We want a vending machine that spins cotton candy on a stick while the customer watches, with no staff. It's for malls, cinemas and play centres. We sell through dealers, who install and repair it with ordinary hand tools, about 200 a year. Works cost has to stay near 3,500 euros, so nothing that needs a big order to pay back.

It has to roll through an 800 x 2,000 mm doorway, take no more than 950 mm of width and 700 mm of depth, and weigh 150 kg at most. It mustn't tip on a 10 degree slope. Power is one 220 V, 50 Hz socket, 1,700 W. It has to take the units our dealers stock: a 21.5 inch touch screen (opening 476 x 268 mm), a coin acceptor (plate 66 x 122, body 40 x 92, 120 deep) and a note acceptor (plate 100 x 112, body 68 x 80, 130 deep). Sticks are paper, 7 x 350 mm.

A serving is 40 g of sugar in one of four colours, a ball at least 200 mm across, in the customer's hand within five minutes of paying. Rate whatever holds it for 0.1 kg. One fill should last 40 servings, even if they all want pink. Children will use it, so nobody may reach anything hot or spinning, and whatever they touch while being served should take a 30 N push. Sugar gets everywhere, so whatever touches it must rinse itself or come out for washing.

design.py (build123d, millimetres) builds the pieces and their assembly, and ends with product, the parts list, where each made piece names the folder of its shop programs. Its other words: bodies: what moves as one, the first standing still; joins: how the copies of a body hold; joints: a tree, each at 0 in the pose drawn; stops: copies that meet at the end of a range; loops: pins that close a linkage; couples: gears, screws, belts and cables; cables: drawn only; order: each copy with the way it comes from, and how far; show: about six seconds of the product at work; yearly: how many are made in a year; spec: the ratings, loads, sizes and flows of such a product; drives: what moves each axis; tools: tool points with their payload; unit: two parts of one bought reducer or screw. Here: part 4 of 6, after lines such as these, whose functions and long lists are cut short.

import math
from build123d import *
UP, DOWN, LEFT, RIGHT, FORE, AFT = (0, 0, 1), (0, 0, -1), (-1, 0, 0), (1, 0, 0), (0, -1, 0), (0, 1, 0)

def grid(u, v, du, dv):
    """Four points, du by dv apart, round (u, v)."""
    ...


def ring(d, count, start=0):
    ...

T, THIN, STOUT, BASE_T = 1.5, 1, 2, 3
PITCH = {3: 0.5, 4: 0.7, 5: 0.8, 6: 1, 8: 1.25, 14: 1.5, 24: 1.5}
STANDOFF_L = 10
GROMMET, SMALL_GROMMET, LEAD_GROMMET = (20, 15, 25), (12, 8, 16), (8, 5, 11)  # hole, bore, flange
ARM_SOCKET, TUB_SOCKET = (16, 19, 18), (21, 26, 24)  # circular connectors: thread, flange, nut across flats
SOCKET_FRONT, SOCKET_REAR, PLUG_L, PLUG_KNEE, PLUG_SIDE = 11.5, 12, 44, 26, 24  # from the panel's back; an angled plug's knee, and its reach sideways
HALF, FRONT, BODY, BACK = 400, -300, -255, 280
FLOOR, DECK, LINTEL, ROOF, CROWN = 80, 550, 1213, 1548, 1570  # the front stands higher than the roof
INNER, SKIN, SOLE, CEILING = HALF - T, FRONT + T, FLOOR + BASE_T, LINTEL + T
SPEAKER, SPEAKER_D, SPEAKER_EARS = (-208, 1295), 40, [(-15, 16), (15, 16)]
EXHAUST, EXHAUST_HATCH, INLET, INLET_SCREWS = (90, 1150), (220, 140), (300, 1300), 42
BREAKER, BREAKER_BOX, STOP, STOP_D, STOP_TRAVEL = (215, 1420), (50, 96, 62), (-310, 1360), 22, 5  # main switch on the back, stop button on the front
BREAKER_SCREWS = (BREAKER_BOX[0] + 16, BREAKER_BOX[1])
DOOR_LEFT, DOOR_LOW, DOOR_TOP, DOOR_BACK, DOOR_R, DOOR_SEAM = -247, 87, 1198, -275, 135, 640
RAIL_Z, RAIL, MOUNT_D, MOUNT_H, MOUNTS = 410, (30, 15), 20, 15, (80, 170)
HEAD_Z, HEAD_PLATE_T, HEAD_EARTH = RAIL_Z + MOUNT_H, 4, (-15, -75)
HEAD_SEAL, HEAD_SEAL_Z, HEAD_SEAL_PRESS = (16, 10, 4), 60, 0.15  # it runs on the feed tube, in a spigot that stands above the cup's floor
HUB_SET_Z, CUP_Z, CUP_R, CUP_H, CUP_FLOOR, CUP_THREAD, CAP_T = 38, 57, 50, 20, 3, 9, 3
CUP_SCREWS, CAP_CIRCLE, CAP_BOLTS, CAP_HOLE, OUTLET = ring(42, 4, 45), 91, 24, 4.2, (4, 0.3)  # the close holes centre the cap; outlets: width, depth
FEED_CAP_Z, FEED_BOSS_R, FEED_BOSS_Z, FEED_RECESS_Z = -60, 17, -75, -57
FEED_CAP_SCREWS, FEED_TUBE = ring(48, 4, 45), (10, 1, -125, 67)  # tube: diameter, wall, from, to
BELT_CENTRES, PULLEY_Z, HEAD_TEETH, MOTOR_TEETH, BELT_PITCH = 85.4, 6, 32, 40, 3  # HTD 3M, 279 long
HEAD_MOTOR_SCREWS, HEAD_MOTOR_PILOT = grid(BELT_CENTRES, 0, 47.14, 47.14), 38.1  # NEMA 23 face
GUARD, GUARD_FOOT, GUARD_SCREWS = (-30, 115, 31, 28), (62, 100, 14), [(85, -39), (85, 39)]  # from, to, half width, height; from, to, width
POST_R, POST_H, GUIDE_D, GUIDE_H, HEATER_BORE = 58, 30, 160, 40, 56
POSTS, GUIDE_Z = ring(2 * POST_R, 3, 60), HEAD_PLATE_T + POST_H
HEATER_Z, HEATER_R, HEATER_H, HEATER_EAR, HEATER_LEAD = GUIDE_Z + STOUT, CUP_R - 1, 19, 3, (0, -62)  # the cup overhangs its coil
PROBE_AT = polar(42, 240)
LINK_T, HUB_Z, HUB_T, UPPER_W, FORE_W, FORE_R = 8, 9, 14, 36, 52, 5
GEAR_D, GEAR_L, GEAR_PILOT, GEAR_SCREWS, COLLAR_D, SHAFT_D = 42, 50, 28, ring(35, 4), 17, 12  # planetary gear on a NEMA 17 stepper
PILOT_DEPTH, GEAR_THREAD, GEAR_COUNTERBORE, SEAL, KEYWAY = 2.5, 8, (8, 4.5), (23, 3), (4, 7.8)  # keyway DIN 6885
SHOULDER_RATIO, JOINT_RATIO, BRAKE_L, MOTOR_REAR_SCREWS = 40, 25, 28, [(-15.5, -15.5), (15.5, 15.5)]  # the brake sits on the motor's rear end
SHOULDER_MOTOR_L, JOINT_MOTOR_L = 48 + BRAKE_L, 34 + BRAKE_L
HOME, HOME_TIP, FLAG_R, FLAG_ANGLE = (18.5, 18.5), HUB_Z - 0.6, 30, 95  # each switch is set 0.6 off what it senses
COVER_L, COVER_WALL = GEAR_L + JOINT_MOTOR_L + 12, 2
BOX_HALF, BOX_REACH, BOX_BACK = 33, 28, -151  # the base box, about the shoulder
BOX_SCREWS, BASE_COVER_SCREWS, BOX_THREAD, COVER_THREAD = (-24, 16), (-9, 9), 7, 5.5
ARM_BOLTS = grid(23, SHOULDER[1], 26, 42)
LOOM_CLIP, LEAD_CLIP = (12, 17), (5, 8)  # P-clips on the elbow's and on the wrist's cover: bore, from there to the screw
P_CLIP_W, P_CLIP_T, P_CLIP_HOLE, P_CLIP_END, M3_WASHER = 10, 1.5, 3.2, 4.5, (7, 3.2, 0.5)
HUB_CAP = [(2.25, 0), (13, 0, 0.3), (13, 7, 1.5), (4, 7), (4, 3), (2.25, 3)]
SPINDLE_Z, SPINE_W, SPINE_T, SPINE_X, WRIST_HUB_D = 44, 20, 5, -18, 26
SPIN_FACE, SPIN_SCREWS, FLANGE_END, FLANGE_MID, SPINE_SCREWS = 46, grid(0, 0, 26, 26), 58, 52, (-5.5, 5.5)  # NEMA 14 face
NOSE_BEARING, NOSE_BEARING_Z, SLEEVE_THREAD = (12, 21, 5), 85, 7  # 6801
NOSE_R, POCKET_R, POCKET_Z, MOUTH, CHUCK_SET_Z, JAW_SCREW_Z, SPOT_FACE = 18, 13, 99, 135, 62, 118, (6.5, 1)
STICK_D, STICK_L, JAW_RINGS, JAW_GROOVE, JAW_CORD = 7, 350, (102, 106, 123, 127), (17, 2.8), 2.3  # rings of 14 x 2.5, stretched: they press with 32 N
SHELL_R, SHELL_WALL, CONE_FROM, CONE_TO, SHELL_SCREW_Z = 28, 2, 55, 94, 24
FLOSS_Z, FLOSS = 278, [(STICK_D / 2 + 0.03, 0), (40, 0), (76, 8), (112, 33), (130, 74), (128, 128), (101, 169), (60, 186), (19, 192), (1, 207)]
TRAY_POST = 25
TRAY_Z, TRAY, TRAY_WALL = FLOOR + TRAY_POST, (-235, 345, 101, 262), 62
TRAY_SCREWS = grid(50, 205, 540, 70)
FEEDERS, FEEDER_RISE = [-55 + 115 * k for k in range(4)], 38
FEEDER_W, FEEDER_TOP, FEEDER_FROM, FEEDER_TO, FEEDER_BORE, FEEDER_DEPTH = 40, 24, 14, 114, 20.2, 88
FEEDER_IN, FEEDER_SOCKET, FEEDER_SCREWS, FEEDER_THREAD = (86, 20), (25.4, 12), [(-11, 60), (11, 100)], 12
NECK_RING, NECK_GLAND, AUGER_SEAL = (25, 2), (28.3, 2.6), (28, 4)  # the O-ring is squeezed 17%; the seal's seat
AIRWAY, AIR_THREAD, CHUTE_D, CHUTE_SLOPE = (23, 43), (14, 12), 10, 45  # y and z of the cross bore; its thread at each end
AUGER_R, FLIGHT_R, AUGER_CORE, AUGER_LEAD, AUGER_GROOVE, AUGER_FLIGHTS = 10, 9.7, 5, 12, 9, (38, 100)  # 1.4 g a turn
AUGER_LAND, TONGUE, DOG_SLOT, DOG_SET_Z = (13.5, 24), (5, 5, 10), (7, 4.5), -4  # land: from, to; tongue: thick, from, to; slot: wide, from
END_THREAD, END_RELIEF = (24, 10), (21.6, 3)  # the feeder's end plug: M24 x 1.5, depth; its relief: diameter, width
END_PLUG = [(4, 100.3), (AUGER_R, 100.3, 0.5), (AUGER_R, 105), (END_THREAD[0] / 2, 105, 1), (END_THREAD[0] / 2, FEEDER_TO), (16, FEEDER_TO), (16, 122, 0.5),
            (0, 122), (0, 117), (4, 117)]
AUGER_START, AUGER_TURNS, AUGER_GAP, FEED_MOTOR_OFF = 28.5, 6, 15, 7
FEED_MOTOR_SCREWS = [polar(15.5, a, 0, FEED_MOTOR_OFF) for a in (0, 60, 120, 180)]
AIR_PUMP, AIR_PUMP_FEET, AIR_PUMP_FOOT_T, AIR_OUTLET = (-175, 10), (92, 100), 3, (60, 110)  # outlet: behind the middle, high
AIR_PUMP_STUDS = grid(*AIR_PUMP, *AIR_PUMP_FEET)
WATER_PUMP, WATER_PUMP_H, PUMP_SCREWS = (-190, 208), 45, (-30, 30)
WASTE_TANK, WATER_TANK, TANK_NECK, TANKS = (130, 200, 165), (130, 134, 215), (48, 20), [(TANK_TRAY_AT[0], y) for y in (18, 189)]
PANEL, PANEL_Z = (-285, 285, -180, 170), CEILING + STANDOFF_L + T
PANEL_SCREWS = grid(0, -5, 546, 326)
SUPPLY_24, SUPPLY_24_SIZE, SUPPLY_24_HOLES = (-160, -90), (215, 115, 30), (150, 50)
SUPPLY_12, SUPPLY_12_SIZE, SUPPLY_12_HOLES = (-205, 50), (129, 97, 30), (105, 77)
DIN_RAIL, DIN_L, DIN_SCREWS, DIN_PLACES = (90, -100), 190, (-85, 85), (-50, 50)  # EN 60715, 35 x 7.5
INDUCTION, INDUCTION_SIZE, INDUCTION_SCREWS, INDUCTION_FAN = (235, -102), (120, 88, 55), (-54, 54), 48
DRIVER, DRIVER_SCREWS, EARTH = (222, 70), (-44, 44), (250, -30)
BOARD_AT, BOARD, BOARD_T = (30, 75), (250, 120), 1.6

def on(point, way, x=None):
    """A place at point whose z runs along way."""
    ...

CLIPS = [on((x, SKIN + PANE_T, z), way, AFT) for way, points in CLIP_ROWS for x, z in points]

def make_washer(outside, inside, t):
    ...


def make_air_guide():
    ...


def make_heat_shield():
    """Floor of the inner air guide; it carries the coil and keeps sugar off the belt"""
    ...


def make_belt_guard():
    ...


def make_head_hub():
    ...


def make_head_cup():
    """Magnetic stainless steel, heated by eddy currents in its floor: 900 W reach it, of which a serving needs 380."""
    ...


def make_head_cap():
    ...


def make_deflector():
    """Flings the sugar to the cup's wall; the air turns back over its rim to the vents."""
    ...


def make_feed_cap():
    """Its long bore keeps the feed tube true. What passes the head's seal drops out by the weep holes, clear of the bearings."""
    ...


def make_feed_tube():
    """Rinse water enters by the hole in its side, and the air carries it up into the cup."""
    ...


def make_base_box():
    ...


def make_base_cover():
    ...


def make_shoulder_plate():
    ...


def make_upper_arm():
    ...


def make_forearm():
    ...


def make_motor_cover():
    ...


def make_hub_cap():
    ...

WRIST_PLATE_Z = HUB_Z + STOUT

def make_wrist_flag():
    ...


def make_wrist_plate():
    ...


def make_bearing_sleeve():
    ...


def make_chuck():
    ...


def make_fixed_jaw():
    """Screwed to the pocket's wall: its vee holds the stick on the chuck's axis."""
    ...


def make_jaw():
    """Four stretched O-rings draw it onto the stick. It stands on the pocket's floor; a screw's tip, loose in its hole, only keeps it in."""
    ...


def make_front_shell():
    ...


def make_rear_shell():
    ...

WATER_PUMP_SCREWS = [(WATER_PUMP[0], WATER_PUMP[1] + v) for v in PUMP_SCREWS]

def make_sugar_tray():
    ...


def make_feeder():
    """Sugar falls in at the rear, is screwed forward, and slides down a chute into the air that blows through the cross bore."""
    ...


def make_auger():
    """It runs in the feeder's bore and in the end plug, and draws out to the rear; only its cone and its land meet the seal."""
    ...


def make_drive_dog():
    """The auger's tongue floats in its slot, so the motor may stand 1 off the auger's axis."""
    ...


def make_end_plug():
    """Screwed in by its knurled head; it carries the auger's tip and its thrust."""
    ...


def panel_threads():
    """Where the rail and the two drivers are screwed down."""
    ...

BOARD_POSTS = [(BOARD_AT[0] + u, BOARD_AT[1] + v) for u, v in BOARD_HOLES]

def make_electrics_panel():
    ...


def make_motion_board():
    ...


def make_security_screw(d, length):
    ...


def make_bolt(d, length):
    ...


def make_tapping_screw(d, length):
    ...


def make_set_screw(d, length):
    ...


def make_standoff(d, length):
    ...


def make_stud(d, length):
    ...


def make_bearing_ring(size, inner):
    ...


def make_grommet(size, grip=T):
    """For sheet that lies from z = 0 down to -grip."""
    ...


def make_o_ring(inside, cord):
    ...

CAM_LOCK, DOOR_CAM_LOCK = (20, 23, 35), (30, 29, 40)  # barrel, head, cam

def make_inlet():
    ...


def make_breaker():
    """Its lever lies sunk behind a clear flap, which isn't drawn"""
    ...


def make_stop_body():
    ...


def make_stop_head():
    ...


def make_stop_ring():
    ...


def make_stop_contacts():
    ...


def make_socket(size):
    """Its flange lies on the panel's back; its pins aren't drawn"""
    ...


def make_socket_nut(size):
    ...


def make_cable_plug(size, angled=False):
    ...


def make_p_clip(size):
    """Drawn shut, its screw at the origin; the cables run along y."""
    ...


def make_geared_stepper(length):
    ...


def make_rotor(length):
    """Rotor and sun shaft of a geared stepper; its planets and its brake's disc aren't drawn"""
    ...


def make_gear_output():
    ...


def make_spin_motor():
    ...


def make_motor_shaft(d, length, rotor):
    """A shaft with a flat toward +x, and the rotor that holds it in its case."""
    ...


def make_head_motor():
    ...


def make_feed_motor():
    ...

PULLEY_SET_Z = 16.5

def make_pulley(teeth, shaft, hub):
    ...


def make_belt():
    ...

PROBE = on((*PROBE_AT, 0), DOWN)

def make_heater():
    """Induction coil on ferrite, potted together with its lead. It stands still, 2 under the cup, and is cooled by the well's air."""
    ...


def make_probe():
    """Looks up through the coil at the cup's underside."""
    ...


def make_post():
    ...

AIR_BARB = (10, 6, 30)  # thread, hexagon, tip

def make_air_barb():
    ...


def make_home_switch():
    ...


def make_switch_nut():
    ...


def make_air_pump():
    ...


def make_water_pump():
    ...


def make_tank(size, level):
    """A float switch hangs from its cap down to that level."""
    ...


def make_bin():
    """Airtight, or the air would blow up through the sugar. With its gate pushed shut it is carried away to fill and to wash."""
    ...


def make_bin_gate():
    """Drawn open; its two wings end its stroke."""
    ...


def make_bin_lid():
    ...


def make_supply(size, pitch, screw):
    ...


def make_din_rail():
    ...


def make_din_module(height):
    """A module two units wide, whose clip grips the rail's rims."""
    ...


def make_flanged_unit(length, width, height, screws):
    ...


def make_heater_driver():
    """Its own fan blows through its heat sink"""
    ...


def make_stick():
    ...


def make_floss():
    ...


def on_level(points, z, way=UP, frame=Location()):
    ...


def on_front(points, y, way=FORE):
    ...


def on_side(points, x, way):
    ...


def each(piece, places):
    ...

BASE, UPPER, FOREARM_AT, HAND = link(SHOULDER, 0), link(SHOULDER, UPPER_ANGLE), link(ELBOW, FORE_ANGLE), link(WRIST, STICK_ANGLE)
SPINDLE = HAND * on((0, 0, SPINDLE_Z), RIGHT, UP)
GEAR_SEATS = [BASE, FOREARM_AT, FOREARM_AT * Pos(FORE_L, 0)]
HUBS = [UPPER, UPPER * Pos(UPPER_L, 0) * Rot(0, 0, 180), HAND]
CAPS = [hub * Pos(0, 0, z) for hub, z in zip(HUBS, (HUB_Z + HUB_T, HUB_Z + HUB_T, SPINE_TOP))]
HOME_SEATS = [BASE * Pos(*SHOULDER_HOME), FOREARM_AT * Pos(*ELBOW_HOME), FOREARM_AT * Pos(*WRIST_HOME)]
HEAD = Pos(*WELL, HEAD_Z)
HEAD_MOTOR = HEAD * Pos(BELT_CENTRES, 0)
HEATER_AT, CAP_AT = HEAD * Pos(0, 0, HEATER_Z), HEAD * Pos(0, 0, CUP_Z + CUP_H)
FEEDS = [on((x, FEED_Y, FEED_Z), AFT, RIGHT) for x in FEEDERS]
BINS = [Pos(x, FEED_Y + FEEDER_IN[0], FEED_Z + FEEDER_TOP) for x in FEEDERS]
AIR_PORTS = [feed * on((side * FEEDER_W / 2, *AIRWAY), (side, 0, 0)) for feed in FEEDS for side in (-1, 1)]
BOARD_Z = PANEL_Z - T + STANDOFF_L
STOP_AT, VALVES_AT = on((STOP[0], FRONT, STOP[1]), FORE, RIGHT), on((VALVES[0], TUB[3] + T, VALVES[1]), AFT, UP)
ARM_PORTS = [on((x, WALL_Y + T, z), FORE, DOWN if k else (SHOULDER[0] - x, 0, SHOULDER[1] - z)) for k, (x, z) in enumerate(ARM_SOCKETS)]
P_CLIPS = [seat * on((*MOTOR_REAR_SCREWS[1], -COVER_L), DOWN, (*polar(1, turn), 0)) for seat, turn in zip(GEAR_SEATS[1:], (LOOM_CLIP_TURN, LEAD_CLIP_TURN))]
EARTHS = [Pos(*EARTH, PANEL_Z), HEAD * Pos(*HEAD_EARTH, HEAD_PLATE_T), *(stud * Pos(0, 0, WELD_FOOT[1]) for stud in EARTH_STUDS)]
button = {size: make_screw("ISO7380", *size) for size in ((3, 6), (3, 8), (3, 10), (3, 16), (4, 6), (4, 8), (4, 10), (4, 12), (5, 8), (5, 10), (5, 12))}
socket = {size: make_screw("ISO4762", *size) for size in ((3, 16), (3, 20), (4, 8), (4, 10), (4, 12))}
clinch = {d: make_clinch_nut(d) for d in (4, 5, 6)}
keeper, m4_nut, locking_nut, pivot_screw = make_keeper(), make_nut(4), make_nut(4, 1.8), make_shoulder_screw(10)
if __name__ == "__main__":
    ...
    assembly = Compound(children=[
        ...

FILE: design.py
        HEAD * make_feed_cap(),  # Feed cap-1
        HEAD * make_feed_tube(),  # Feed tube-1
        *each(socket[4, 12], on_level(FEED_CAP_SCREWS, FEED_CAP_Z, DOWN, HEAD)),  # Feed cap screw
        HEAD_MOTOR * make_head_motor(),  # Head motor-1
        HEAD_MOTOR * make_motor_shaft(8, 25, 24),  # Head motor shaft-1
        *each(button[4, 10], on_level(HEAD_MOTOR_SCREWS, HEAD_PLATE_T, frame=HEAD)),  # Head motor screw
        HEAD * Pos(0, 0, PULLEY_Z) * make_pulley(HEAD_TEETH, 16, 28),  # Head pulley-1
        HEAD_MOTOR * Pos(0, 0, PULLEY_Z) * make_pulley(MOTOR_TEETH, 8, 20),  # Motor pulley-1
        *each(make_set_screw(4, 6), [place * on((r + 6, 0, PULLEY_Z + PULLEY_SET_Z), RIGHT) for place, r in ((HEAD, 7.98), (HEAD_MOTOR, 3.5))]),  # Pulley screw
        HEAD * Pos(0, 0, PULLEY_Z) * make_belt(),  # Belt-1
        HEAD * Pos(0, 0, HEAD_PLATE_T) * make_belt_guard(),  # Belt guard-1
        *each(button[4, 6], on_level(GUARD_SCREWS, HEAD_PLATE_T + THIN, frame=HEAD)),  # Guard screw
        *each(make_post(), on_level(POSTS, HEAD_PLATE_T, frame=HEAD)),  # Heater post
        HEAD * Pos(0, 0, GUIDE_Z) * make_heat_shield(),  # Heat shield-1
        HEAD * Pos(0, 0, GUIDE_Z + STOUT) * make_air_guide(),  # Air guide-1
        HEATER_AT * make_heater(),  # Heater-1
        HEATER_AT * PROBE * make_probe(),  # Thermocouple-1
        *each(button[4, 12], on_level(POSTS, HEATER_EAR, frame=HEATER_AT)),  # Heater screw
        HEAD * make_head_hub(),  # Head hub-1
        HEAD * Pos(0, 0, HEAD_SEAL_Z) * make_washer(HEAD_SEAL[0] + HEAD_SEAL_PRESS, *HEAD_SEAL[1:]),  # Head seal-1
        HEAD * on((7.98 + 6, 0, HUB_SET_Z), RIGHT) * make_set_screw(5, 6),  # Hub screw-1
        HEAD * Pos(0, 0, CUP_Z) * make_head_cup(),  # Head cup-1
        *each(socket[4, 8], on_level(CUP_SCREWS, CUP_Z + CUP_FLOOR, frame=HEAD)),  # Cup screw
        CAP_AT * make_head_cap(),  # Head cap-1
        CAP_AT * make_deflector(),  # Deflector-1
        *each(make_bolt(4, 10), on_level(ring(CAP_CIRCLE, CAP_BOLTS), CAP_T, frame=CAP_AT)),  # Cap bolt
        CAP_AT * Pos(0, 0, CAP_T) * make_bolt(4, 8),  # Centre bolt-1
        # Arm
        BASE * make_base_box(),  # Base box-1
        *each(clinch[5], on_side(ARM_BOLTS, BASE_T + STOUT - INNER, RIGHT)),  # Arm nut
        *each(make_security_screw(5, 10), on_side(ARM_BOLTS, -HALF, LEFT)),  # Arm bolt
        *each(make_socket(ARM_SOCKET), ARM_PORTS),  # Arm socket
        *each(make_socket_nut(ARM_SOCKET), ARM_PORTS),  # Arm socket nut
        *each(make_cable_plug(ARM_SOCKET, True), ARM_PORTS),  # Arm plug
        BASE * make_shoulder_plate(),  # Shoulder plate-1
        *each(button[3, 8], [BASE * on((x, k * (BOX_HALF + STOUT), LINK_T / 2), (0, k, 0)) for k in (-1, 1) for x in BOX_SCREWS]),  # Box screw
        BASE * make_base_cover(),  # Base cover-1
        *each(button[3, 6], [BASE * on((BOX_REACH + T, y, LINK_T / 2), RIGHT) for y in BASE_COVER_SCREWS]),  # Base cover screw
        BASE * make_geared_stepper(SHOULDER_MOTOR_L),  # Shoulder motor-1
        BASE * make_rotor(SHOULDER_MOTOR_L),  # Shoulder rotor-1
        HUBS[0] * make_gear_output(),  # Shoulder output-1
        *each(make_geared_stepper(JOINT_MOTOR_L), GEAR_SEATS[1:]),  # Joint motor
        *each(make_rotor(JOINT_MOTOR_L), GEAR_SEATS[1:]),  # Joint rotor
        *each(make_gear_output(), HUBS[1:]),  # Joint output
        *each(socket[4, 10], [place for seat in GEAR_SEATS for place in on_level(GEAR_SCREWS, LINK_T - GEAR_COUNTERBORE[1], frame=seat)]),  # Gear screw
        *each(make_washer(SEAL[0], COLLAR_D, SEAL[1]), [seat * Pos(0, 0, LINK_T - SEAL[1]) for seat in GEAR_SEATS]),  # Lip seal
        *each(make_home_switch(), [seat * Pos(0, 0, HOME_TIP) for seat in HOME_SEATS]),  # Home switch
        *each(make_switch_nut(), HOME_SEATS),  # Switch nut
        UPPER * Pos(0, 0, HUB_Z) * make_upper_arm(),  # Upper arm-1
        FOREARM_AT * make_forearm(),  # Forearm-1
        *each(make_motor_cover(), GEAR_SEATS[1:]),  # Motor cover
        *each(make_grommet(SMALL_GROMMET, COVER_WALL), [seat * on((0, 0, -COVER_L), DOWN) for seat in GEAR_SEATS[1:]]),  # Cover grommet
        *each(button[3, 16], [seat * on((*MOTOR_REAR_SCREWS[0], -COVER_L), DOWN) for seat in GEAR_SEATS[1:]]),  # Cover screw
        P_CLIPS[0] * make_p_clip(LOOM_CLIP),  # Loom clip-1
        P_CLIPS[1] * make_p_clip(LEAD_CLIP),  # Lead clip-1
        *each(make_washer(*M3_WASHER), [clip * Pos(0, 0, 2 * P_CLIP_T) for clip in P_CLIPS]),  # Cover washer
        *each(socket[3, 20], [clip * Pos(0, 0, 2 * P_CLIP_T + M3_WASHER[2]) for clip in P_CLIPS]),  # Long cover screw
        *each(make_hub_cap(), CAPS),  # Hub cap
        *each(socket[4, 12], [cap * Pos(0, 0, HUB_CAP[-1][1]) for cap in CAPS]),  # Hub cap screw
        HAND * Pos(0, 0, HUB_Z) * make_wrist_flag(),  # Wrist flag-1
        HAND * Pos(0, 0, WRIST_PLATE_Z) * make_wrist_plate(),  # Wrist plate-1
        SPINDLE * make_bearing_sleeve(),  # Bearing sleeve-1
        *each(button[3, 10], [SPINDLE * on((SPINE_X - SPINE_T, y, FLANGE_MID), LEFT) for y in SPINE_SCREWS]),  # Sleeve screw
        SPINDLE * Pos(0, 0, SPIN_FACE) * make_spin_motor(),  # Spin motor-1
        SPINDLE * Pos(0, 0, SPIN_FACE) * make_motor_shaft(5, 20, 14),  # Spin motor shaft-1
        *each(socket[3, 16], on_level(SPIN_SCREWS, FLANGE_END, frame=SPINDLE)),  # Spin motor screw
        SPINDLE * Pos(0, 0, NOSE_BEARING_Z) * make_bearing_ring(NOSE_BEARING, True),  # Nose bearing inner-1
        SPINDLE * Pos(0, 0, NOSE_BEARING_Z) * make_bearing_ring(NOSE_BEARING, False),  # Nose bearing outer-1
        SPINDLE * make_chuck(),  # Chuck-1
        SPINDLE * on((2 + 4, 0, CHUCK_SET_Z), RIGHT) * make_set_screw(3, 4),  # Chuck set screw-1
        SPINDLE * make_jaw(),  # Jaw-1
        SPINDLE * Rot(0, 0, 180) * make_fixed_jaw(),  # Fixed jaw-1
        *each(make_o_ring(JAW_GROOVE[0] - 0.2, JAW_CORD), [SPINDLE * Pos(0, 0, z) for z in JAW_RINGS]),  # Jaw ring
        SPINDLE * on((NOSE_R - SPOT_FACE[1], 0, JAW_SCREW_Z), RIGHT) * button[3, 10],  # Jaw screw-1
        SPINDLE * on((SPOT_FACE[1] - NOSE_R, 0, JAW_SCREW_Z), LEFT) * make_tapping_screw(2.9, 9.5),  # Fixed jaw screw-1
        SPINDLE * make_front_shell(),  # Front shell-1
        SPINDLE * make_rear_shell(),  # Rear shell-1
        SPINDLE * on((0, -SHELL_R, 0), FORE) * make_grommet(LEAD_GROMMET, SHELL_WALL),  # Shell grommet-1
        SPINDLE * on((SHELL_R - 0.6, 0, FLANGE_MID), RIGHT) * button[3, 10],  # Front shell screw-1
        SPINDLE * on((0.6 - SHELL_R, 0, SHELL_SCREW_Z), LEFT) * button[3, 8],  # Rear shell screw-1
        SPINDLE * make_stick(),  # Stick-1
        SPINDLE * Pos(0, 0, FLOSS_Z) * make_floss(),  # Floss-1
        # Sugar and water
        Location() * make_sugar_tray(),  # Sugar tray-1
        *each(make_standoff(4, TRAY_POST), on_level(TRAY_SCREWS, FLOOR)),  # Tray post
        *each(make_standoff(4, STANDOFF_L), on_level(PANEL_SCREWS, CEILING)),  # Standoff
        *each(button[4, 8], on_level(TRAY_SCREWS, TRAY_Z + STOUT) + on_level(PANEL_SCREWS, PANEL_Z)),  # Standoff screw
        *each(make_feeder(), FEEDS),  # Feeder
        *each(button[4, 12], [feed * on((x, FEEDER_RISE + STOUT, z), AFT) for feed in FEEDS for x, z in FEEDER_SCREWS]),  # Feeder screw
        *each(make_auger(), FEEDS),  # Auger
        *each(make_end_plug(), FEEDS),  # End plug
        *each(make_drive_dog(), FEEDS),  # Drive dog
        *each(make_set_screw(4, 6), [feed * on((2.5 + 6, 0, DOG_SET_Z), RIGHT) for feed in FEEDS]),  # Dog screw
        *each(make_washer(AUGER_SEAL[0], 2 * AUGER_R, AUGER_SEAL[1]), [feed * Pos(0, 0, FEEDER_FROM) for feed in FEEDS]),  # Auger seal
        *each(make_feed_motor(), [feed * Pos(0, 0, -AUGER_GAP) for feed in FEEDS]),  # Feed motor
        *each(make_motor_shaft(6, 19, 14), [feed * Pos(0, 0, -AUGER_GAP) for feed in FEEDS]),  # Feed motor shaft
        *each(button[3, 6], [place for feed in FEEDS for place in on_level(FEED_MOTOR_SCREWS, STOUT - AUGER_GAP, frame=feed)]),  # Feed motor screw
        *each(make_air_barb(), AIR_PORTS),  # Air barb
        *each(make_o_ring(*NECK_RING), [place * Pos(0, 0, NECK_RING[1] / 2 - NECK_GLAND[1]) for place in BINS]),  # Neck ring
        *each(make_bin(), BINS),  # Bin
        *each(make_bin_gate(), BINS),  # Bin gate
        *each(make_bin_lid(), BINS),  # Bin lid
        Pos(*AIR_PUMP, SOLE) * make_air_pump(),  # Air pump-1
        *each(make_stud(4, 12), on_level(AIR_PUMP_STUDS, FLOOR)),  # Pump stud
        *each(locking_nut, on_level(AIR_PUMP_STUDS, SOLE + AIR_PUMP_FOOT_T)),  # Pump nut
        Pos(*WATER_PUMP, TRAY_Z + STOUT) * make_water_pump(),  # Water pump-1
        *each(button[4, 8], on_level(WATER_PUMP_SCREWS, TRAY_Z, DOWN)),  # Pump screw
        Pos(*TANKS[0], SOLE + THIN) * make_tank(WASTE_TANK, WASTE_TANK[2] - 25),  # Waste tank-1
        Pos(*TANKS[1], SOLE + THIN) * make_tank(WATER_TANK, 25),  # Water tank-1
        # Electrics
        Pos(0, 0, PANEL_Z) * make_electrics_panel(),  # Electrics panel-1
        Pos(*SUPPLY_24, PANEL_Z) * make_supply(SUPPLY_24_SIZE, SUPPLY_24_HOLES, 4),  # Drive supply-1
        *each(button[4, 6], on_level(grid(*SUPPLY_24, *SUPPLY_24_HOLES), PANEL_Z - T, DOWN)),  # Drive supply screw
        Pos(*SUPPLY_12, PANEL_Z) * make_supply(SUPPLY_12_SIZE, SUPPLY_12_HOLES, 3),  # Screen supply-1
        *each(button[3, 6], on_level(grid(*SUPPLY_12, *SUPPLY_12_HOLES), PANEL_Z - T, DOWN)),  # Screen supply screw
        Pos(*DIN_RAIL, PANEL_Z) * make_din_rail(),  # DIN rail-1
        Pos(DIN_RAIL[0] + DIN_PLACES[0], DIN_RAIL[1], PANEL_Z) * make_din_module(50),  # Terminals-1
        Pos(DIN_RAIL[0] + DIN_PLACES[1], DIN_RAIL[1], PANEL_Z) * make_din_module(68),  # Contactor-1
        Pos(*INDUCTION, PANEL_Z) * Rot(0, 0, 90) * make_heater_driver(),  # Heater driver-1
        Pos(*DRIVER, PANEL_Z) * make_flanged_unit(98, 60, 28, DRIVER_SCREWS),  # Head driver-1
        *each(clinch[4], on_level([*panel_threads(), EARTH], PANEL_Z - T, DOWN)),  # Panel nut
        *each(button[4, 8], [Pos(x, y, PANEL_Z + rise) for (x, y), rise in zip([*panel_threads(), EARTH], (1, 1, 3, 3, 3, 3, 1))]),  # Unit screw
        *each(make_washer(9, 4.3, 1), EARTHS),  # Earth terminal
        EARTHS[1] * Pos(0, 0, 1) * button[4, 6],  # Earth screw-1
        *each(locking_nut, [place * Pos(0, 0, 1) for place in EARTHS[2:]]),  # Earth nut
        Pos(*BOARD_AT, BOARD_Z) * make_motion_board(),  # Motion board-1
        *each(make_standoff(3, STANDOFF_L), on_level(BOARD_POSTS, PANEL_Z - T)),  # Board post
        *each(button[3, 6], on_level(BOARD_POSTS, BOARD_Z + BOARD_T)),  # Board screw
        on_front([INLET], BACK, AFT)[0] * make_inlet(),  # Mains inlet-1
        *each(make_tapping_screw(2.9, 9.5), on_front([(INLET[0] + k * INLET_SCREWS / 2, INLET[1]) for k in (-1, 1)], BACK + 3, AFT)),  # Inlet screw
        on_front([BREAKER], BACK, AFT)[0] * make_breaker(),  # Breaker-1
        *each(make_tapping_screw(4.2, 9.5), on_front(grid(*BREAKER, *BREAKER_SCREWS), BACK + 3, AFT)),  # Breaker screw
        STOP_AT * make_stop_body(),  # Stop body-1
        STOP_AT * make_stop_head(),  # Stop head-1
        STOP_AT * Pos(0, 0, STOUT - T) * make_stop_ring(),  # Stop ring-1
        STOP_AT * make_stop_contacts(),  # Stop contacts-1
    ])


# ======== Product

def copies(name, first, last=None):
    """Names of copies first to last; with one number, the first so many."""
    first, last = (1, first) if last is None else (first, last)
    return [f"{name}-{k}" for k in range(first, last + 1)]


def spot(frame, *point):
    return [round(v, 3) for v in (frame * Pos(*point)).position]


def way_of(frame, way=UP):
    return [round(b - a, 6) for a, b in zip(frame.position, (frame * Pos(*way)).position)]


def thread(d, start, end, male=False, pitch=None):
    return {"male": male, "d": d, "pitch": pitch or PITCH[d], "from": list(start), "to": list(end)}


def threads(points, d, z0, z1):
    return [thread(d, (x, y, z0), (x, y, z1)) for x, y in points]


def made(material, finish, *names, **more):
    return {name: {"folder": name.lower().replace(" ", "_"), "material": material, "finish": finish, **more} for name in names}


def standard(size, *names, **more):
    return {name: {"bought": size, **more} for name in names}


def unit(sold_as, material, finish, grams, **more):
    return {"bought": sold_as, "material": material, "finish": finish, "grams": grams, **more}


def connector(size, sold_as, socket, plug, plug_sold_as, *look):
    """A panel socket, its nut and its plug."""
    d = size[0]
    return {socket: unit(sold_as, *look, 9, threads=[thread(d, (0, 0, 0), (0, 0, SOCKET_FRONT), True, 1)]),
            f"{socket} nut": unit(sold_as, *look, 1.5, threads=[thread(d, (0, 0, T), (0, 0, T + 2), pitch=1)]),
            plug: unit(plug_sold_as, *look, 20, threads=[thread(d, (0, 0, 6), (0, 0, SOCKET_FRONT), pitch=1)])}


PINK, WHITE, YELLOW, BLUE = "#e59ad8 paint", "#efeef3 paint", "#e2f01c", "#2b4fa0 paint"
CASTOR = "swivel castor with brake, 60 x 30 polyurethane, plate 70 x 70, 75 kg"
SHOULDER_GEAR = "stepper motor NEMA 17 x 48, 1.7 A, with planetary gearbox 40:1, 11 N m at its keyed shaft 12, and power-off brake 24 V 3.5 W"
JOINT_GEAR = "stepper motor NEMA 17 x 34, 1.3 A, with planetary gearbox 25:1, 4.4 N m at its keyed shaft 12, and power-off brake 24 V 3.5 W"
SPIN_STEPPER = "NEMA stepper motor 14, 35 x 28, D shaft 5, 0.12 N m, 0.8 A"
BRUSHLESS = "brushless motor 57 mm with Hall sensors, 24 V 150 W, 4000 rpm, 0.36 N m"
FEED_GEAR = "brushed motor with spur gearbox, 37 across, D shaft 6 x 19, 24 V 8 W, 35 rpm, 0.7 N m"
HINGE = "piano hinge 300 x 40 x 1, steel"
LOCK, LONG_LOCK = "cam lock 19 x 20, cam 35, keyed alike", "cam lock 19 x 30, head 29, cam 40, keyed alike"
SOLENOID = "solenoid bolt lock 24 V 8 W with door switch, stroke 10"
REED = "magnetic door contact, self-adhesive, 24 V 0.5 A, gap 25"
DOOR_STAY = "telescopic door stay, eyes 8, 319 long shut, 497 open, 2 kN"
CANISTER = "airtight ingredient canister 2.4 litres with sealed lid and slide gate, spout 25, food grade"
STOP_BUTTON = "emergency stop button 22 mm, 40 mm head, twist release, 1 NC"
ARM_CONNECTOR, TUB_CONNECTOR = "circular panel socket 16 mm, 8 poles, 5 A", "circular panel socket 21 mm, IP68, 500 V, 30 A with 2 or 3 poles, 10 A with 8"

# Screws and nuts of head, arm, feeders, castors and door pins go in with threadlocker, inside the cup with a grade for high heat
PIECES = {
    **made("mild steel S235", PINK, "Base", "Doubler", "Keeper", "Cash door rib"),
    **made("steel DC01", PINK, "Left side", "Right side", "Back", "Front", "Front cap", "Lintel", "Reveal", "Jamb", "Deck", "Trough", "Cash wall", "Cash shelf",
           "Chamber wall", "Ceiling", "Tub", "Tub end", "Head rail", "Holder", "Tank tray", "Cash box", "Roof lid", "Fan plate", "Window frame", "Cash door",
           "Rear door", "Tie rail", "Belt guard", "Base box", "Base cover", "Nozzle bracket", "Tray end", "Exhaust duct", "Duct lid"),
    **made("mild steel S235", PINK, "Tub collar"),
    **made("steel DC01", WHITE, "Door frame", "Door upper rim", "Door lower rim", "Door upper liner", "Door lower liner", "Door back", "Hatch",
           "Pane clip", "Hatch frame"),
    **made("mild steel S235", WHITE, "Pin block"),
    **made("steel DC01", "#c9c2dd paint", "Sign back", "Sign arch", "Sign sill"),
    **made("steel DC01", "#4a4a46 paint", "Speaker grille"),
    **made("acrylic", "clear", "Side pane", "Door pane", "Hatch pane"),
    **made("acrylic", "#c6a9f8 plastic", "Sign face", "Light panel"),
    **made("acrylic", "#7c99cf plastic", "Sign rim"),
    **made("stainless steel 304", PINK, "Trim ring"),
    **made("stainless steel 304", "black paint", "Well skirt"),
    **made("silicone", "#7a2a66 rubber", "Trim gasket"),
    **made("stainless steel 304", "stainless steel", "Head plate", "Heat shield", "Air guide", "Feed cap", "Feed tube", "Head spindle", "Head hub", "Drain",
           "Deflector", "Auger", "Drive dog", "Sugar tray"),
    **made("stainless steel 430", "stainless steel", "Head cup", "Head cap"),
    **made("aluminium 6061-T6", "aluminium", "Bearing block", "Bearing spacer", "Bearing sleeve"),
    **made("aluminium 6061-T6", BLUE, "Shoulder plate", "Upper arm", "Forearm", "Wrist plate"),
    **made("aluminium 6061-T6", YELLOW + " paint", "Hub cap", "Chuck"),
    **made("ABS", YELLOW + " plastic", "Motor cover", "Front shell", "Rear shell"),
    **made("PETG", "#3a3768 plastic", "Jaw", "Fixed jaw"),
    **made("acetal (POM)", "white plastic", "Door bush"),
    **made("acetal (POM)", "white plastic", "Feeder", threads=threads([(0, 0)], END_THREAD[0], FEEDER_TO, FEEDER_TO - END_THREAD[1])),
    **made("acetal (POM)", "white plastic", "End plug", threads=[thread(END_THREAD[0], (0, 0, END_PLUG[3][1]), (0, 0, FEEDER_TO - END_RELIEF[1]), True)]),
    **made("galvanised steel DX51D", "zinc steel", "Electrics panel", "Wrist flag"),
    **made("FR4", "green plastic", "Motion board"),
    **standard("ISO7380 M3x6", "Speaker screw", "Base cover screw", "Feed motor screw", "Screen supply screw", "Board screw"),
    **standard("ISO7380 M3x8", "Box screw", "Rear shell screw"),
    **standard("ISO7380 M3x10", "Sleeve screw", "Jaw screw", "Front shell screw", finish="blackened steel"),
    **standard("ISO7380 M3x16", "Cover screw"),
    **standard("ISO7380 M4x6", "Guard screw", "Drive supply screw", "Earth screw", "Clip screw"),
    **standard("ISO7380 M4x8", "Standoff screw", "Pump screw", "Unit screw"),
    **standard("ISO7380 M4x8", "Valve screw", finish="stainless steel"),
    **standard("ISO7380 M4x10", "Head motor screw"),
    **standard("ISO7380 M4x12", "Feeder screw", "Heater screw", finish="stainless steel"),
    **standard("ISO7380 M4x16", "Sign screw", finish="blackened steel"),
    **standard("ISO7380 M5x8", "Sign bolt"),
    **standard("ISO7380 M5x10", "Knob screw", finish="stainless steel"),
    **standard("ISO7380 M5x12", "Block screw", finish="stainless steel"),
    **standard("ISO4762 M4x10", "Gear screw"),
    **standard("ISO4762 M3x16", "Spin motor screw"),
    **standard("ISO4762 M3x20", "Long cover screw"),  # tightened to 0.3 N m, locked by a nylon patch
    **standard("ISO7089 M3", "Cover washer"),
    **standard("ISO4762 M4x8", "Cup screw", finish="stainless steel"),
    **standard("ISO4762 M4x12", "Feed cap screw", "Hub cap screw", finish="stainless steel"),
    **standard("ISO4017 M4x8", "Centre bolt", finish="stainless steel"),
    **standard("ISO4017 M4x10", "Cap bolt", finish="stainless steel"),
    **standard("ISO4032 M6", "Castor nut", finish="blackened steel"),
    **standard("STUD M6x12", "Castor stud"),
    **standard("ISO4026 M3x4", "Chuck set screw"),
    **standard("ISO4026 M4x6", "Pulley screw", "Dog screw"),
    **standard("ISO4026 M5x6", "Hub screw"),
    **standard("ISO4032 M3", "Hinge nut"),
    **standard("ISO4032 M4", "Window nut", "Stud nut", "Hatch nut"),
    **standard("ISO10511 M4", "Pump nut", "Earth nut", "Acceptor nut"),
    **standard("ISO7040 M6", "Mount nut"),
    **standard("TAPPING 2.9x9.5", "Inlet screw", "Fixed jaw screw"),
    **standard("TAPPING 4.2x9.5", "Roof screw", "Plate screw", "Breaker screw"),
    **standard("TAPPING 5.5x13", "Fan screw"),
    **standard("CLINCH M4", "Clip nut", "Panel nut"),
    **standard("CLINCH M4", "Valve nut", finish="stainless steel"),
    **standard("CLINCH M5", "Sign nut", "Arm nut"),
    **standard("CLINCH M6", "Buffer nut"),
    **standard("CLINCH M6", "Tub nut", finish="stainless steel"),
    **standard("STUD M3x8", "Hinge stud"),

    **standard("STUD M4x12", "Window stud", "Pump stud", finish=PINK),
    **standard("STUD M4x12", "Hatch stud", finish=WHITE),
    **standard("STANDOFF M3x10", "Board post"),
    **standard("STANDOFF M4x10", "Standoff"),
    **standard("STANDOFF M4x25", "Tray post"),
    **standard("STANDOFF M4x35", "Sign post"),
    **standard("BEARING 6003", "Head bearing inner", "Head bearing outer"),
    **standard("BEARING 6801", "Nose bearing inner", "Nose bearing outer"),
    **standard("ORING 25x2", "Neck ring", finish="#b5482e rubber"),  # silicone, for food
    "Jaw ring": unit("O-ring 14 x 2.5, NBR 70", "rubber NBR", "black rubber", 0.3),  # a spring, not a seal; drawn as it is stretched
    "Weld stud": unit("weld stud M4 x 8 with large flange, 10 across", "mild steel S235", "steel", 1.2, threads=[thread(4, (0, 0, 1), (0, 0, 8), True)]),
    **dict.fromkeys(("Lower pivot", "Stay pin"),
                    unit("shoulder screw 8 x 10, M6, ISO 7379", "steel", "blackened steel", 11, threads=[thread(6, (0, 0, -10), (0, 0, -21), True)])),
    "Upper pivot": unit("shoulder screw 8 x 25, M6, ISO 7379", "steel", "blackened steel", 17, threads=[thread(6, (0, 0, -25), (0, 0, -36), True)]),
    "Stay sleeve": unit(DOOR_STAY, "steel", "zinc steel", 150),
    "Stay rod": unit(DOOR_STAY, "steel", "zinc steel", 65),
    "Door buffer": unit("rubber stop 20 x 20, one stud M6 x 18", "rubber and steel", "black rubber", 16, threads=[thread(6, (0, 0, 0), (0, 0, -18), True)]),
    "Acceptor bolt": unit("carriage bolt M4 x 12, square neck", "steel", "blackened steel", 1.8, threads=[thread(4, (0, 0, -3), (0, 0, -12), True)]),
    "Arm bolt": unit("security screw M5 x 10, button head with pin", "stainless steel", "stainless steel", 2.2, threads=[thread(5, (0, 0, 0), (0, 0, -10), True)]),
    "Door seal": unit("hollow door seal 7 x 23, self-adhesive, cut from the roll", "foam", "white foam", 110),
    "Sill seal": unit("foam strip 8 x 6, self-adhesive, cut from the roll", "foam", "white foam", 3),
    "Heater post": unit("hexagon standoff M4 x 30, male and female", "stainless steel", "stainless steel", 9,
                        threads=[thread(4, (0, 0, 0), (0, 0, -6), True), thread(4, (0, 0, POST_H), (0, 0, POST_H - 10))]),
    "Grommet": unit("rubber grommet for a 20 mm hole, 20 x 15, 1.5 mm panel", "rubber", "black rubber", 1.9, flexible=True),
    **dict.fromkeys(("Sign grommet", "Duct grommet"), unit("rubber grommet for a 12 mm hole, 12 x 8, 1.5 mm panel", "rubber", "black rubber", 0.8, flexible=True)),
    "Cover grommet": unit("rubber grommet for a 12 mm hole, 12 x 8, 2 mm panel", "rubber", "black rubber", 0.8, flexible=True),
    "Shell grommet": unit("rubber grommet for an 8 mm hole, 8 x 5, 2 mm panel", "rubber", "black rubber", 0.4, flexible=True),
    "Loom clip": unit("cable clip, P-clip 12 mm, 10 wide, nylon, for M3", "PA6", "black plastic", 1.3),
    "Lead clip": unit("cable clip, P-clip 5 mm, 10 wide, nylon, for M3", "PA6", "black plastic", 0.6),
    "Bin": unit(CANISTER, "PP", "clear", 190),
    "Bin gate": unit(CANISTER, "PP", "white plastic", 4),
    "Bin lid": unit(CANISTER, "PP", "white plastic", 32),
    "Head seal": unit("PTFE rotary lip seal 10 x 16 x 4, food grade, 260 C", "PTFE", "white plastic", 1.1),
    "Auger seal": unit("shaft seal 20 x 28 x 4, FKM, food grade", "rubber FKM", "brown rubber", 3),
    "Lip seal": unit("shaft seal 17 x 23 x 3, NBR", "rubber NBR", "black rubber", 1.2),
    "Castor plate": unit(CASTOR, "steel", "blackened steel", 130),
    "Castor fork": unit(CASTOR, "steel", "blackened steel", 170),
    "Castor wheel": unit(CASTOR, "polyurethane", "black plastic", 80),
    "Fixed leaf": unit(HINGE, "mild steel S235", PINK, 62),
    "Door leaf": unit(HINGE, "mild steel S235", PINK, 55),
    "Lock barrel": unit(LOCK, "zinc die-cast", "black plastic", 18, threads=[thread(19, (0, 0, 0), (0, 0, -CAM_LOCK[0]), True, 1)]),
    "Lock plug": unit(LOCK, "zinc die-cast", "chrome", 15),
    "Lock cam": unit(LOCK, "steel", "zinc steel", 8),
    "Lock nut": unit(LOCK, "steel", "zinc steel", 3, threads=[thread(19, (0, 0, -T), (0, 0, -T - 3), pitch=1)]),
    "Door lock barrel": unit(LONG_LOCK, "zinc die-cast", "#23205e paint", 32, threads=[thread(19, (0, 0, 0), (0, 0, -DOOR_CAM_LOCK[0]), True, 1)]),
    "Door lock plug": unit(LONG_LOCK, "zinc die-cast", "chrome", 26),
    "Door lock cam": unit(LONG_LOCK, "steel", "blackened steel", 11),
    "Door lock nut": unit(LONG_LOCK, "steel", "zinc steel", 3, threads=[thread(19, (0, 0, FRONT - DOOR_BACK), (0, 0, FRONT - DOOR_BACK - 3), pitch=1)]),
    "Latch case": unit(SOLENOID, "steel", "zinc steel", 120),
    "Latch bolt": unit(SOLENOID, "steel", "zinc steel", 20),
    "Door switch": unit(REED, "ABS", "white plastic", 5),
    "Door magnet": unit("door contact magnet, self-adhesive", "ABS", "white plastic", 7),
    "Knob": unit("mushroom knob 40, M5", "bakelite", "black plastic", 12, threads=threads([(0, 0)], 5, 0, 8)),
    "Screen": unit("open-frame touch screen 21.5 inch with Android computer, 12 V 36 W", "glass and steel", "#7fd0b8 plastic", 4800),
    "Speaker": unit("speaker 40 mm, 4 ohm 3 W", "steel", "black plastic", 30, threads=threads(SPEAKER_EARS, 3, 0, -4)),
    "Coin acceptor": unit("coin acceptor 12 V 0.6 W with inhibit input, plate 66 x 122", "zinc die-cast and ABS", "#5c5c54 paint", 350),
    "Bill acceptor": unit("bill acceptor 12 V 6 W with inhibit input, plate 100 x 112", "steel and ABS", "#4f4f40 paint", 650),
    "Lamp": unit("LED bar 500 mm, self-adhesive, 12 V 6 W", "aluminium", "white plastic", 70),
    "Side lamp": unit("LED bar 300 mm, self-adhesive, 12 V 4 W", "aluminium", "white plastic", 42),
    "Fan": unit("axial fan 120 x 120 x 25, 24 V 12 W, 220 m3/h, 130 Pa, IP55", "PBT-GF30", "black plastic", 190),
    "Vent filter": unit("filter pad 200 x 54 x 10, self-adhesive rim", "foam", "#8a2f86 foam", 4),
    "Climate sensor": unit("temperature and humidity sensor 5 V, self-adhesive", "ABS", "white plastic", 8),
    "Stick sensor": unit("laser distance switch 24 V, class 1, to 1 m, self-adhesive", "ABS", "black plastic", 12),
    "Valve block": unit("block of two solenoid valves 24 V 5 W with a 3 bar bypass, for hose of 4", "PP and steel", "black plastic", 150),
    "Mist nozzle": unit("misting nozzle M6 with hose barb 4", "stainless steel", "stainless steel", 9, threads=[thread(6, (0, 0, 0), (0, 0, -8), True)]),
    "Water barb": unit("hose barb M6, for hose of 4", "stainless steel", "stainless steel", 3, threads=[thread(6, (0, 0, 0), (0, 0, -6), True)]),
    "Air barb": unit("hose barb fitting M14x1.5, hose 10 mm, straight, stainless", "stainless steel", "stainless steel", 28,
                     threads=[thread(AIR_THREAD[0], (0, 0, 0), (0, 0, -AIR_BARB[0]), True)]),  # sealed with PTFE tape
    "Head mount": unit("rubber buffer mount 20 x 15 M6, two studs 18 mm", "rubber and steel", "black rubber", 21,
                       threads=[thread(6, (0, 0, 0), (0, 0, -18), True), thread(6, (0, 0, MOUNT_H), (0, 0, MOUNT_H + 18), True)]),
    "Head motor": unit(BRUSHLESS, "steel", "black paint", 940, threads=threads([(x - BELT_CENTRES, y) for x, y in HEAD_MOTOR_SCREWS], 4, 0, -6)),
    "Head motor shaft": unit(BRUSHLESS, "steel", "steel", 55),
    "Head pulley": unit("timing pulley HTD 3M, 32 teeth, 9 mm belt, bore 16", "aluminium", "aluminium", 26,
                        threads=[thread(4, (14, 0, PULLEY_SET_Z), (8, 0, PULLEY_SET_Z))]),
    "Motor pulley": unit("timing pulley HTD 3M, 40 teeth, 9 mm belt, bore 8", "aluminium", "aluminium", 42,
                         threads=[thread(4, (10, 0, PULLEY_SET_Z), (4, 0, PULLEY_SET_Z))]),
    "Belt": unit("timing belt HTD 3M, 9 wide, endless, 279 long", "rubber", "black rubber", 7),
    "Heater": unit("potted induction coil 98 across, 1200 W, IP67, with thermal cut-out and silicone lead", "copper, ferrite and silicone", "#55524e plastic", 290,
                   threads=threads([PROBE_AT], 6, 0, 10)),
    "Thermocouple": unit("infrared thermocouple type K, M6 screw-in, 30 to 300 C", "stainless steel", "stainless steel", 4,
                         threads=[thread(6, (0, 0, 0), (0, 0, -8), True)]),
    "Shoulder motor": unit(SHOULDER_GEAR, "steel", "black paint", 720, threads=threads(GEAR_SCREWS, 4, 0, -GEAR_THREAD)),
    "Shoulder rotor": unit(SHOULDER_GEAR, "steel", "steel", 110),
    "Shoulder output": unit(SHOULDER_GEAR, "steel", "steel", 65, threads=threads([(0, 0)], 4, 22.5, 11.5)),
    "Joint motor": unit(JOINT_GEAR, "steel", "black paint", 620,
                        threads=threads(GEAR_SCREWS, 4, 0, -GEAR_THREAD) + threads(MOTOR_REAR_SCREWS, 3, -GEAR_L - JOINT_MOTOR_L, 6 - GEAR_L - JOINT_MOTOR_L)),
    "Joint rotor": unit(JOINT_GEAR, "steel", "steel", 70),
    "Joint output": unit(JOINT_GEAR, "steel", "steel", 65, threads=threads([(0, 0)], 4, 22.5, 11.5)),
    "Spin motor": unit(SPIN_STEPPER, "steel", "black paint", 110, threads=threads(SPIN_SCREWS, 3, 0, -5.5)),
    "Spin motor shaft": unit(SPIN_STEPPER, "steel", "steel", 25),
    "Home switch": unit("inductive proximity switch M5 x 0.5, 24 V, 1.5 mm on all metals", "stainless steel", "stainless steel", 4,
                        threads=[thread(5, (0, 0, 0), (0, 0, -25), True, 0.5)]),
    "Switch nut": unit("lock nut M5 x 0.5, thin", "stainless steel", "stainless steel", 0.7, threads=[thread(5, (0, 0, 0), (0, 0, -2.5), pitch=0.5)]),
    "Feed motor": unit(FEED_GEAR, "steel", "zinc steel", 170, threads=threads(FEED_MOTOR_SCREWS, 3, 0, -6)),
    "Feed motor shaft": unit(FEED_GEAR, "steel", "steel", 20),
    "Air pump": unit("oil-free piston air pump 24 V 35 W, 75 l/min, with intake filter", "aluminium", "aluminium", 1300),
    "Water pump": unit("brushless diaphragm water pump 24 V 10 W", "PP and steel", "white plastic", 220,
                       threads=threads([(0, v) for v in PUMP_SCREWS], 4, 0, 7)),
    "Waste tank": unit("canister 3.5 litres with vented hose cap and float switch", "HDPE", "grey plastic", 270),
    "Water tank": unit("canister 3 litres with vented hose cap, dip tube and float switch", "HDPE", "white plastic", 240),
    "Drive supply": unit("enclosed power supply 24 V 350 W, 14.6 A, 215 x 115 x 30", "aluminium", "aluminium", 760,
                         threads=threads(grid(0, 0, *SUPPLY_24_HOLES), 4, 0, 6)),
    "Screen supply": unit("enclosed power supply 12 V 100 W, 8.5 A, 129 x 97 x 30", "aluminium", "aluminium", 340,
                          threads=threads(grid(0, 0, *SUPPLY_12_HOLES), 3, 0, 6)),
    "DIN rail": unit("top-hat rail 35 x 7.5, EN 60715, 190 long", "steel", "zinc steel", 65),
    "Terminals": unit("clip-on terminal block for top-hat rail, 6 ways, 32 A", "PA6 V0", "grey plastic", 70),
    "Breaker": unit("main switch: circuit breaker with residual-current trip (RCBO), two poles, C 16 A, 30 mA, in a flush box", "PA6 V0", "white plastic", 270),
    "Stop body": unit(STOP_BUTTON, "PA6 V0", "#f2c500 plastic", 14, threads=[thread(STOP_D, (0, 0, 0), (0, 0, -13), True, 1.5)]),
    "Stop head": unit(STOP_BUTTON, "PA6 V0", "#c0281e plastic", 14),
    "Stop ring": unit(STOP_BUTTON, "PA6 V0", "black plastic", 4, threads=[thread(STOP_D, (0, 0, -STOUT), (0, 0, -STOUT - 6), pitch=1.5)]),
    "Stop contacts": unit(STOP_BUTTON, "PA6 V0", "black plastic", 17),
    **connector(ARM_SOCKET, ARM_CONNECTOR, "Arm socket", "Arm plug", "angled cable plug 16 mm with cable clamp, 8 poles, 5 A", "zinc die-cast", "chrome"),
    **connector(TUB_SOCKET, TUB_CONNECTOR, "Tub socket", "Head plug", "cable plug 21 mm with gland, IP68, 500 V", "PA6 V0", "black plastic"),
    "Contactor": unit("clip-on contactor, four poles, 25 A, coil 24 V 4 W", "PA6 V0", "white plastic", 210),
    "Heater driver": unit("induction heating driver 220 V 1200 W with heat sink and fan, control input 24 V", "aluminium", "aluminium", 450),
    "Head driver": unit("brushless motor driver 24 V 15 A with Hall inputs, speed output, current limit and brake", "aluminium", "black paint", 200),
    "Earth terminal": unit("ring terminal M4 for 2.5 mm2", "brass", "tin", 0.4),
    "Mains inlet": unit("IEC appliance inlet C20 with mains filter, 250 V 16 A, screwed", "PA6 V0", "black plastic", 70),
    "Stick": unit("paper stick 7 x 350", "paper", "#f2f0ff paper", 7, prop=True),
    "Floss": unit("cotton candy, one serving", "sugar", "#dfe3fb felt", 40, prop=True),
}

DOOR_WALLS = [f"Door {half} {wall}-1" for wall in ("rim", "liner") for half in ("lower", "upper")]
BODIES = {
    "cabinet": ["Base-1"],
    "upper arm": ["Upper arm-1", "Shoulder output-1", "Joint output-1", *copies("Hub cap", 2), *copies("Hub cap screw", 2)],
    "forearm": ["Forearm-1", *copies("Joint motor", 2), *copies("Gear screw", 5, 12), *copies("Lip seal", 2, 3), *copies("Home switch", 2, 3),
                *copies("Switch nut", 2, 3), *copies("Motor cover", 2), *copies("Cover grommet", 2), *copies("Cover screw", 2), "Loom clip-1", "Lead clip-1",
                *copies("Cover washer", 2), *copies("Long cover screw", 2)],
    "hand": ["Wrist plate-1", "Joint output-2", "Hub cap-3", "Hub cap screw-3", "Bearing sleeve-1", *copies("Sleeve screw", 2), "Spin motor-1",
             *copies("Spin motor screw", 4), "Wrist flag-1", "Shell grommet-1",
             "Nose bearing outer-1", "Front shell-1", "Rear shell-1", "Front shell screw-1", "Rear shell screw-1"],
    "chuck": ["Chuck-1", "Spin motor shaft-1", "Nose bearing inner-1", "Chuck set screw-1", "Jaw-1", "Fixed jaw-1", *copies("Jaw ring", 4), "Jaw screw-1",
              "Fixed jaw screw-1"],
    "shoulder rotor": ["Shoulder rotor-1"], "elbow rotor": ["Joint rotor-1"], "wrist rotor": ["Joint rotor-2"],
    "candy": ["Stick-1", "Floss-1"],
    "head": ["Head spindle-1", *copies("Head bearing inner", 2), "Head pulley-1", "Pulley screw-1", "Head hub-1", "Hub screw-1", "Head cup-1",
             *copies("Cup screw", 4), "Head cap-1", *copies("Cap bolt", CAP_BOLTS), "Centre bolt-1", "Head seal-1", "Deflector-1"],
    "head rotor": ["Head motor shaft-1", "Motor pulley-1", "Pulley screw-2"],
    **{f"auger {k}": [f"Auger-{k}", f"Feed motor shaft-{k}", f"Drive dog-{k}", f"Dog screw-{k}"] for k in range(1, 5)},
    **{f"gate {k}": [f"Bin gate-{k}"] for k in range(1, 5)},
    "stop": ["Stop head-1"],
    "door": ["Door frame-1", *DOOR_WALLS, "Door back-1", *copies("Pin block", 3), "Door pane-1", "Lower pivot-1", "Upper pivot-1", "Stay pin-1",
             "Door lock barrel-1", "Door lock nut-1", "Door magnet-1", "Weld stud-9", "Earth terminal-5", "Earth nut-3",
             *(copy for name in ("Pane clip", "Clip nut", "Clip screw") for copy in copies(name, len(CLIPS)))],
    "stay sleeve": ["Stay sleeve-1"], "stay rod": ["Stay rod-1"],
    "door key": ["Door lock plug-1", "Door lock cam-1"],
    "hatch": ["Hatch-1", "Hatch pane-1", "Knob-1", "Knob screw-1", "Door leaf-1", *copies("Hinge stud", 3), *copies("Hinge nut", 3), "Hatch frame-1",
              *copies("Hatch stud", 6), *copies("Hatch nut", 6)],
    "latch": ["Latch bolt-1"],
    "cash door": ["Cash door-1", "Cash door rib-1", "Door leaf-2", *copies("Hinge stud", 4, 6), *copies("Hinge nut", 4, 6), "Lock barrel-1", "Lock nut-1"],
    "cash key": ["Lock plug-1", "Lock cam-1"],
    "rear door": ["Rear door-1", "Door leaf-3", *copies("Hinge stud", 7, 9), *copies("Hinge nut", 7, 9), "Lock barrel-2", "Lock nut-2", "Door magnet-2"],
    "rear key": ["Lock plug-2", "Lock cam-2"],
    **{f"fork {k}": [f"Castor fork-{k}"] for k in range(1, 5)},
    **{f"wheel {k}": [f"Castor wheel-{k}"] for k in range(1, 5)},
}


def hinge(name, parent, child, frame, limits=None, way=UP, **more):
    return {"name": name, "type": "hinge", "on": parent, "moves": child, "at": spot(frame, 0, 0, 0), "axis": way_of(frame, way),
            **({"range": limits} if limits else {}), **more}


FLAT_OPEN, CASH_OPEN = 155, 138  # a flush door meets the wall; the cash door meets the stick holder first
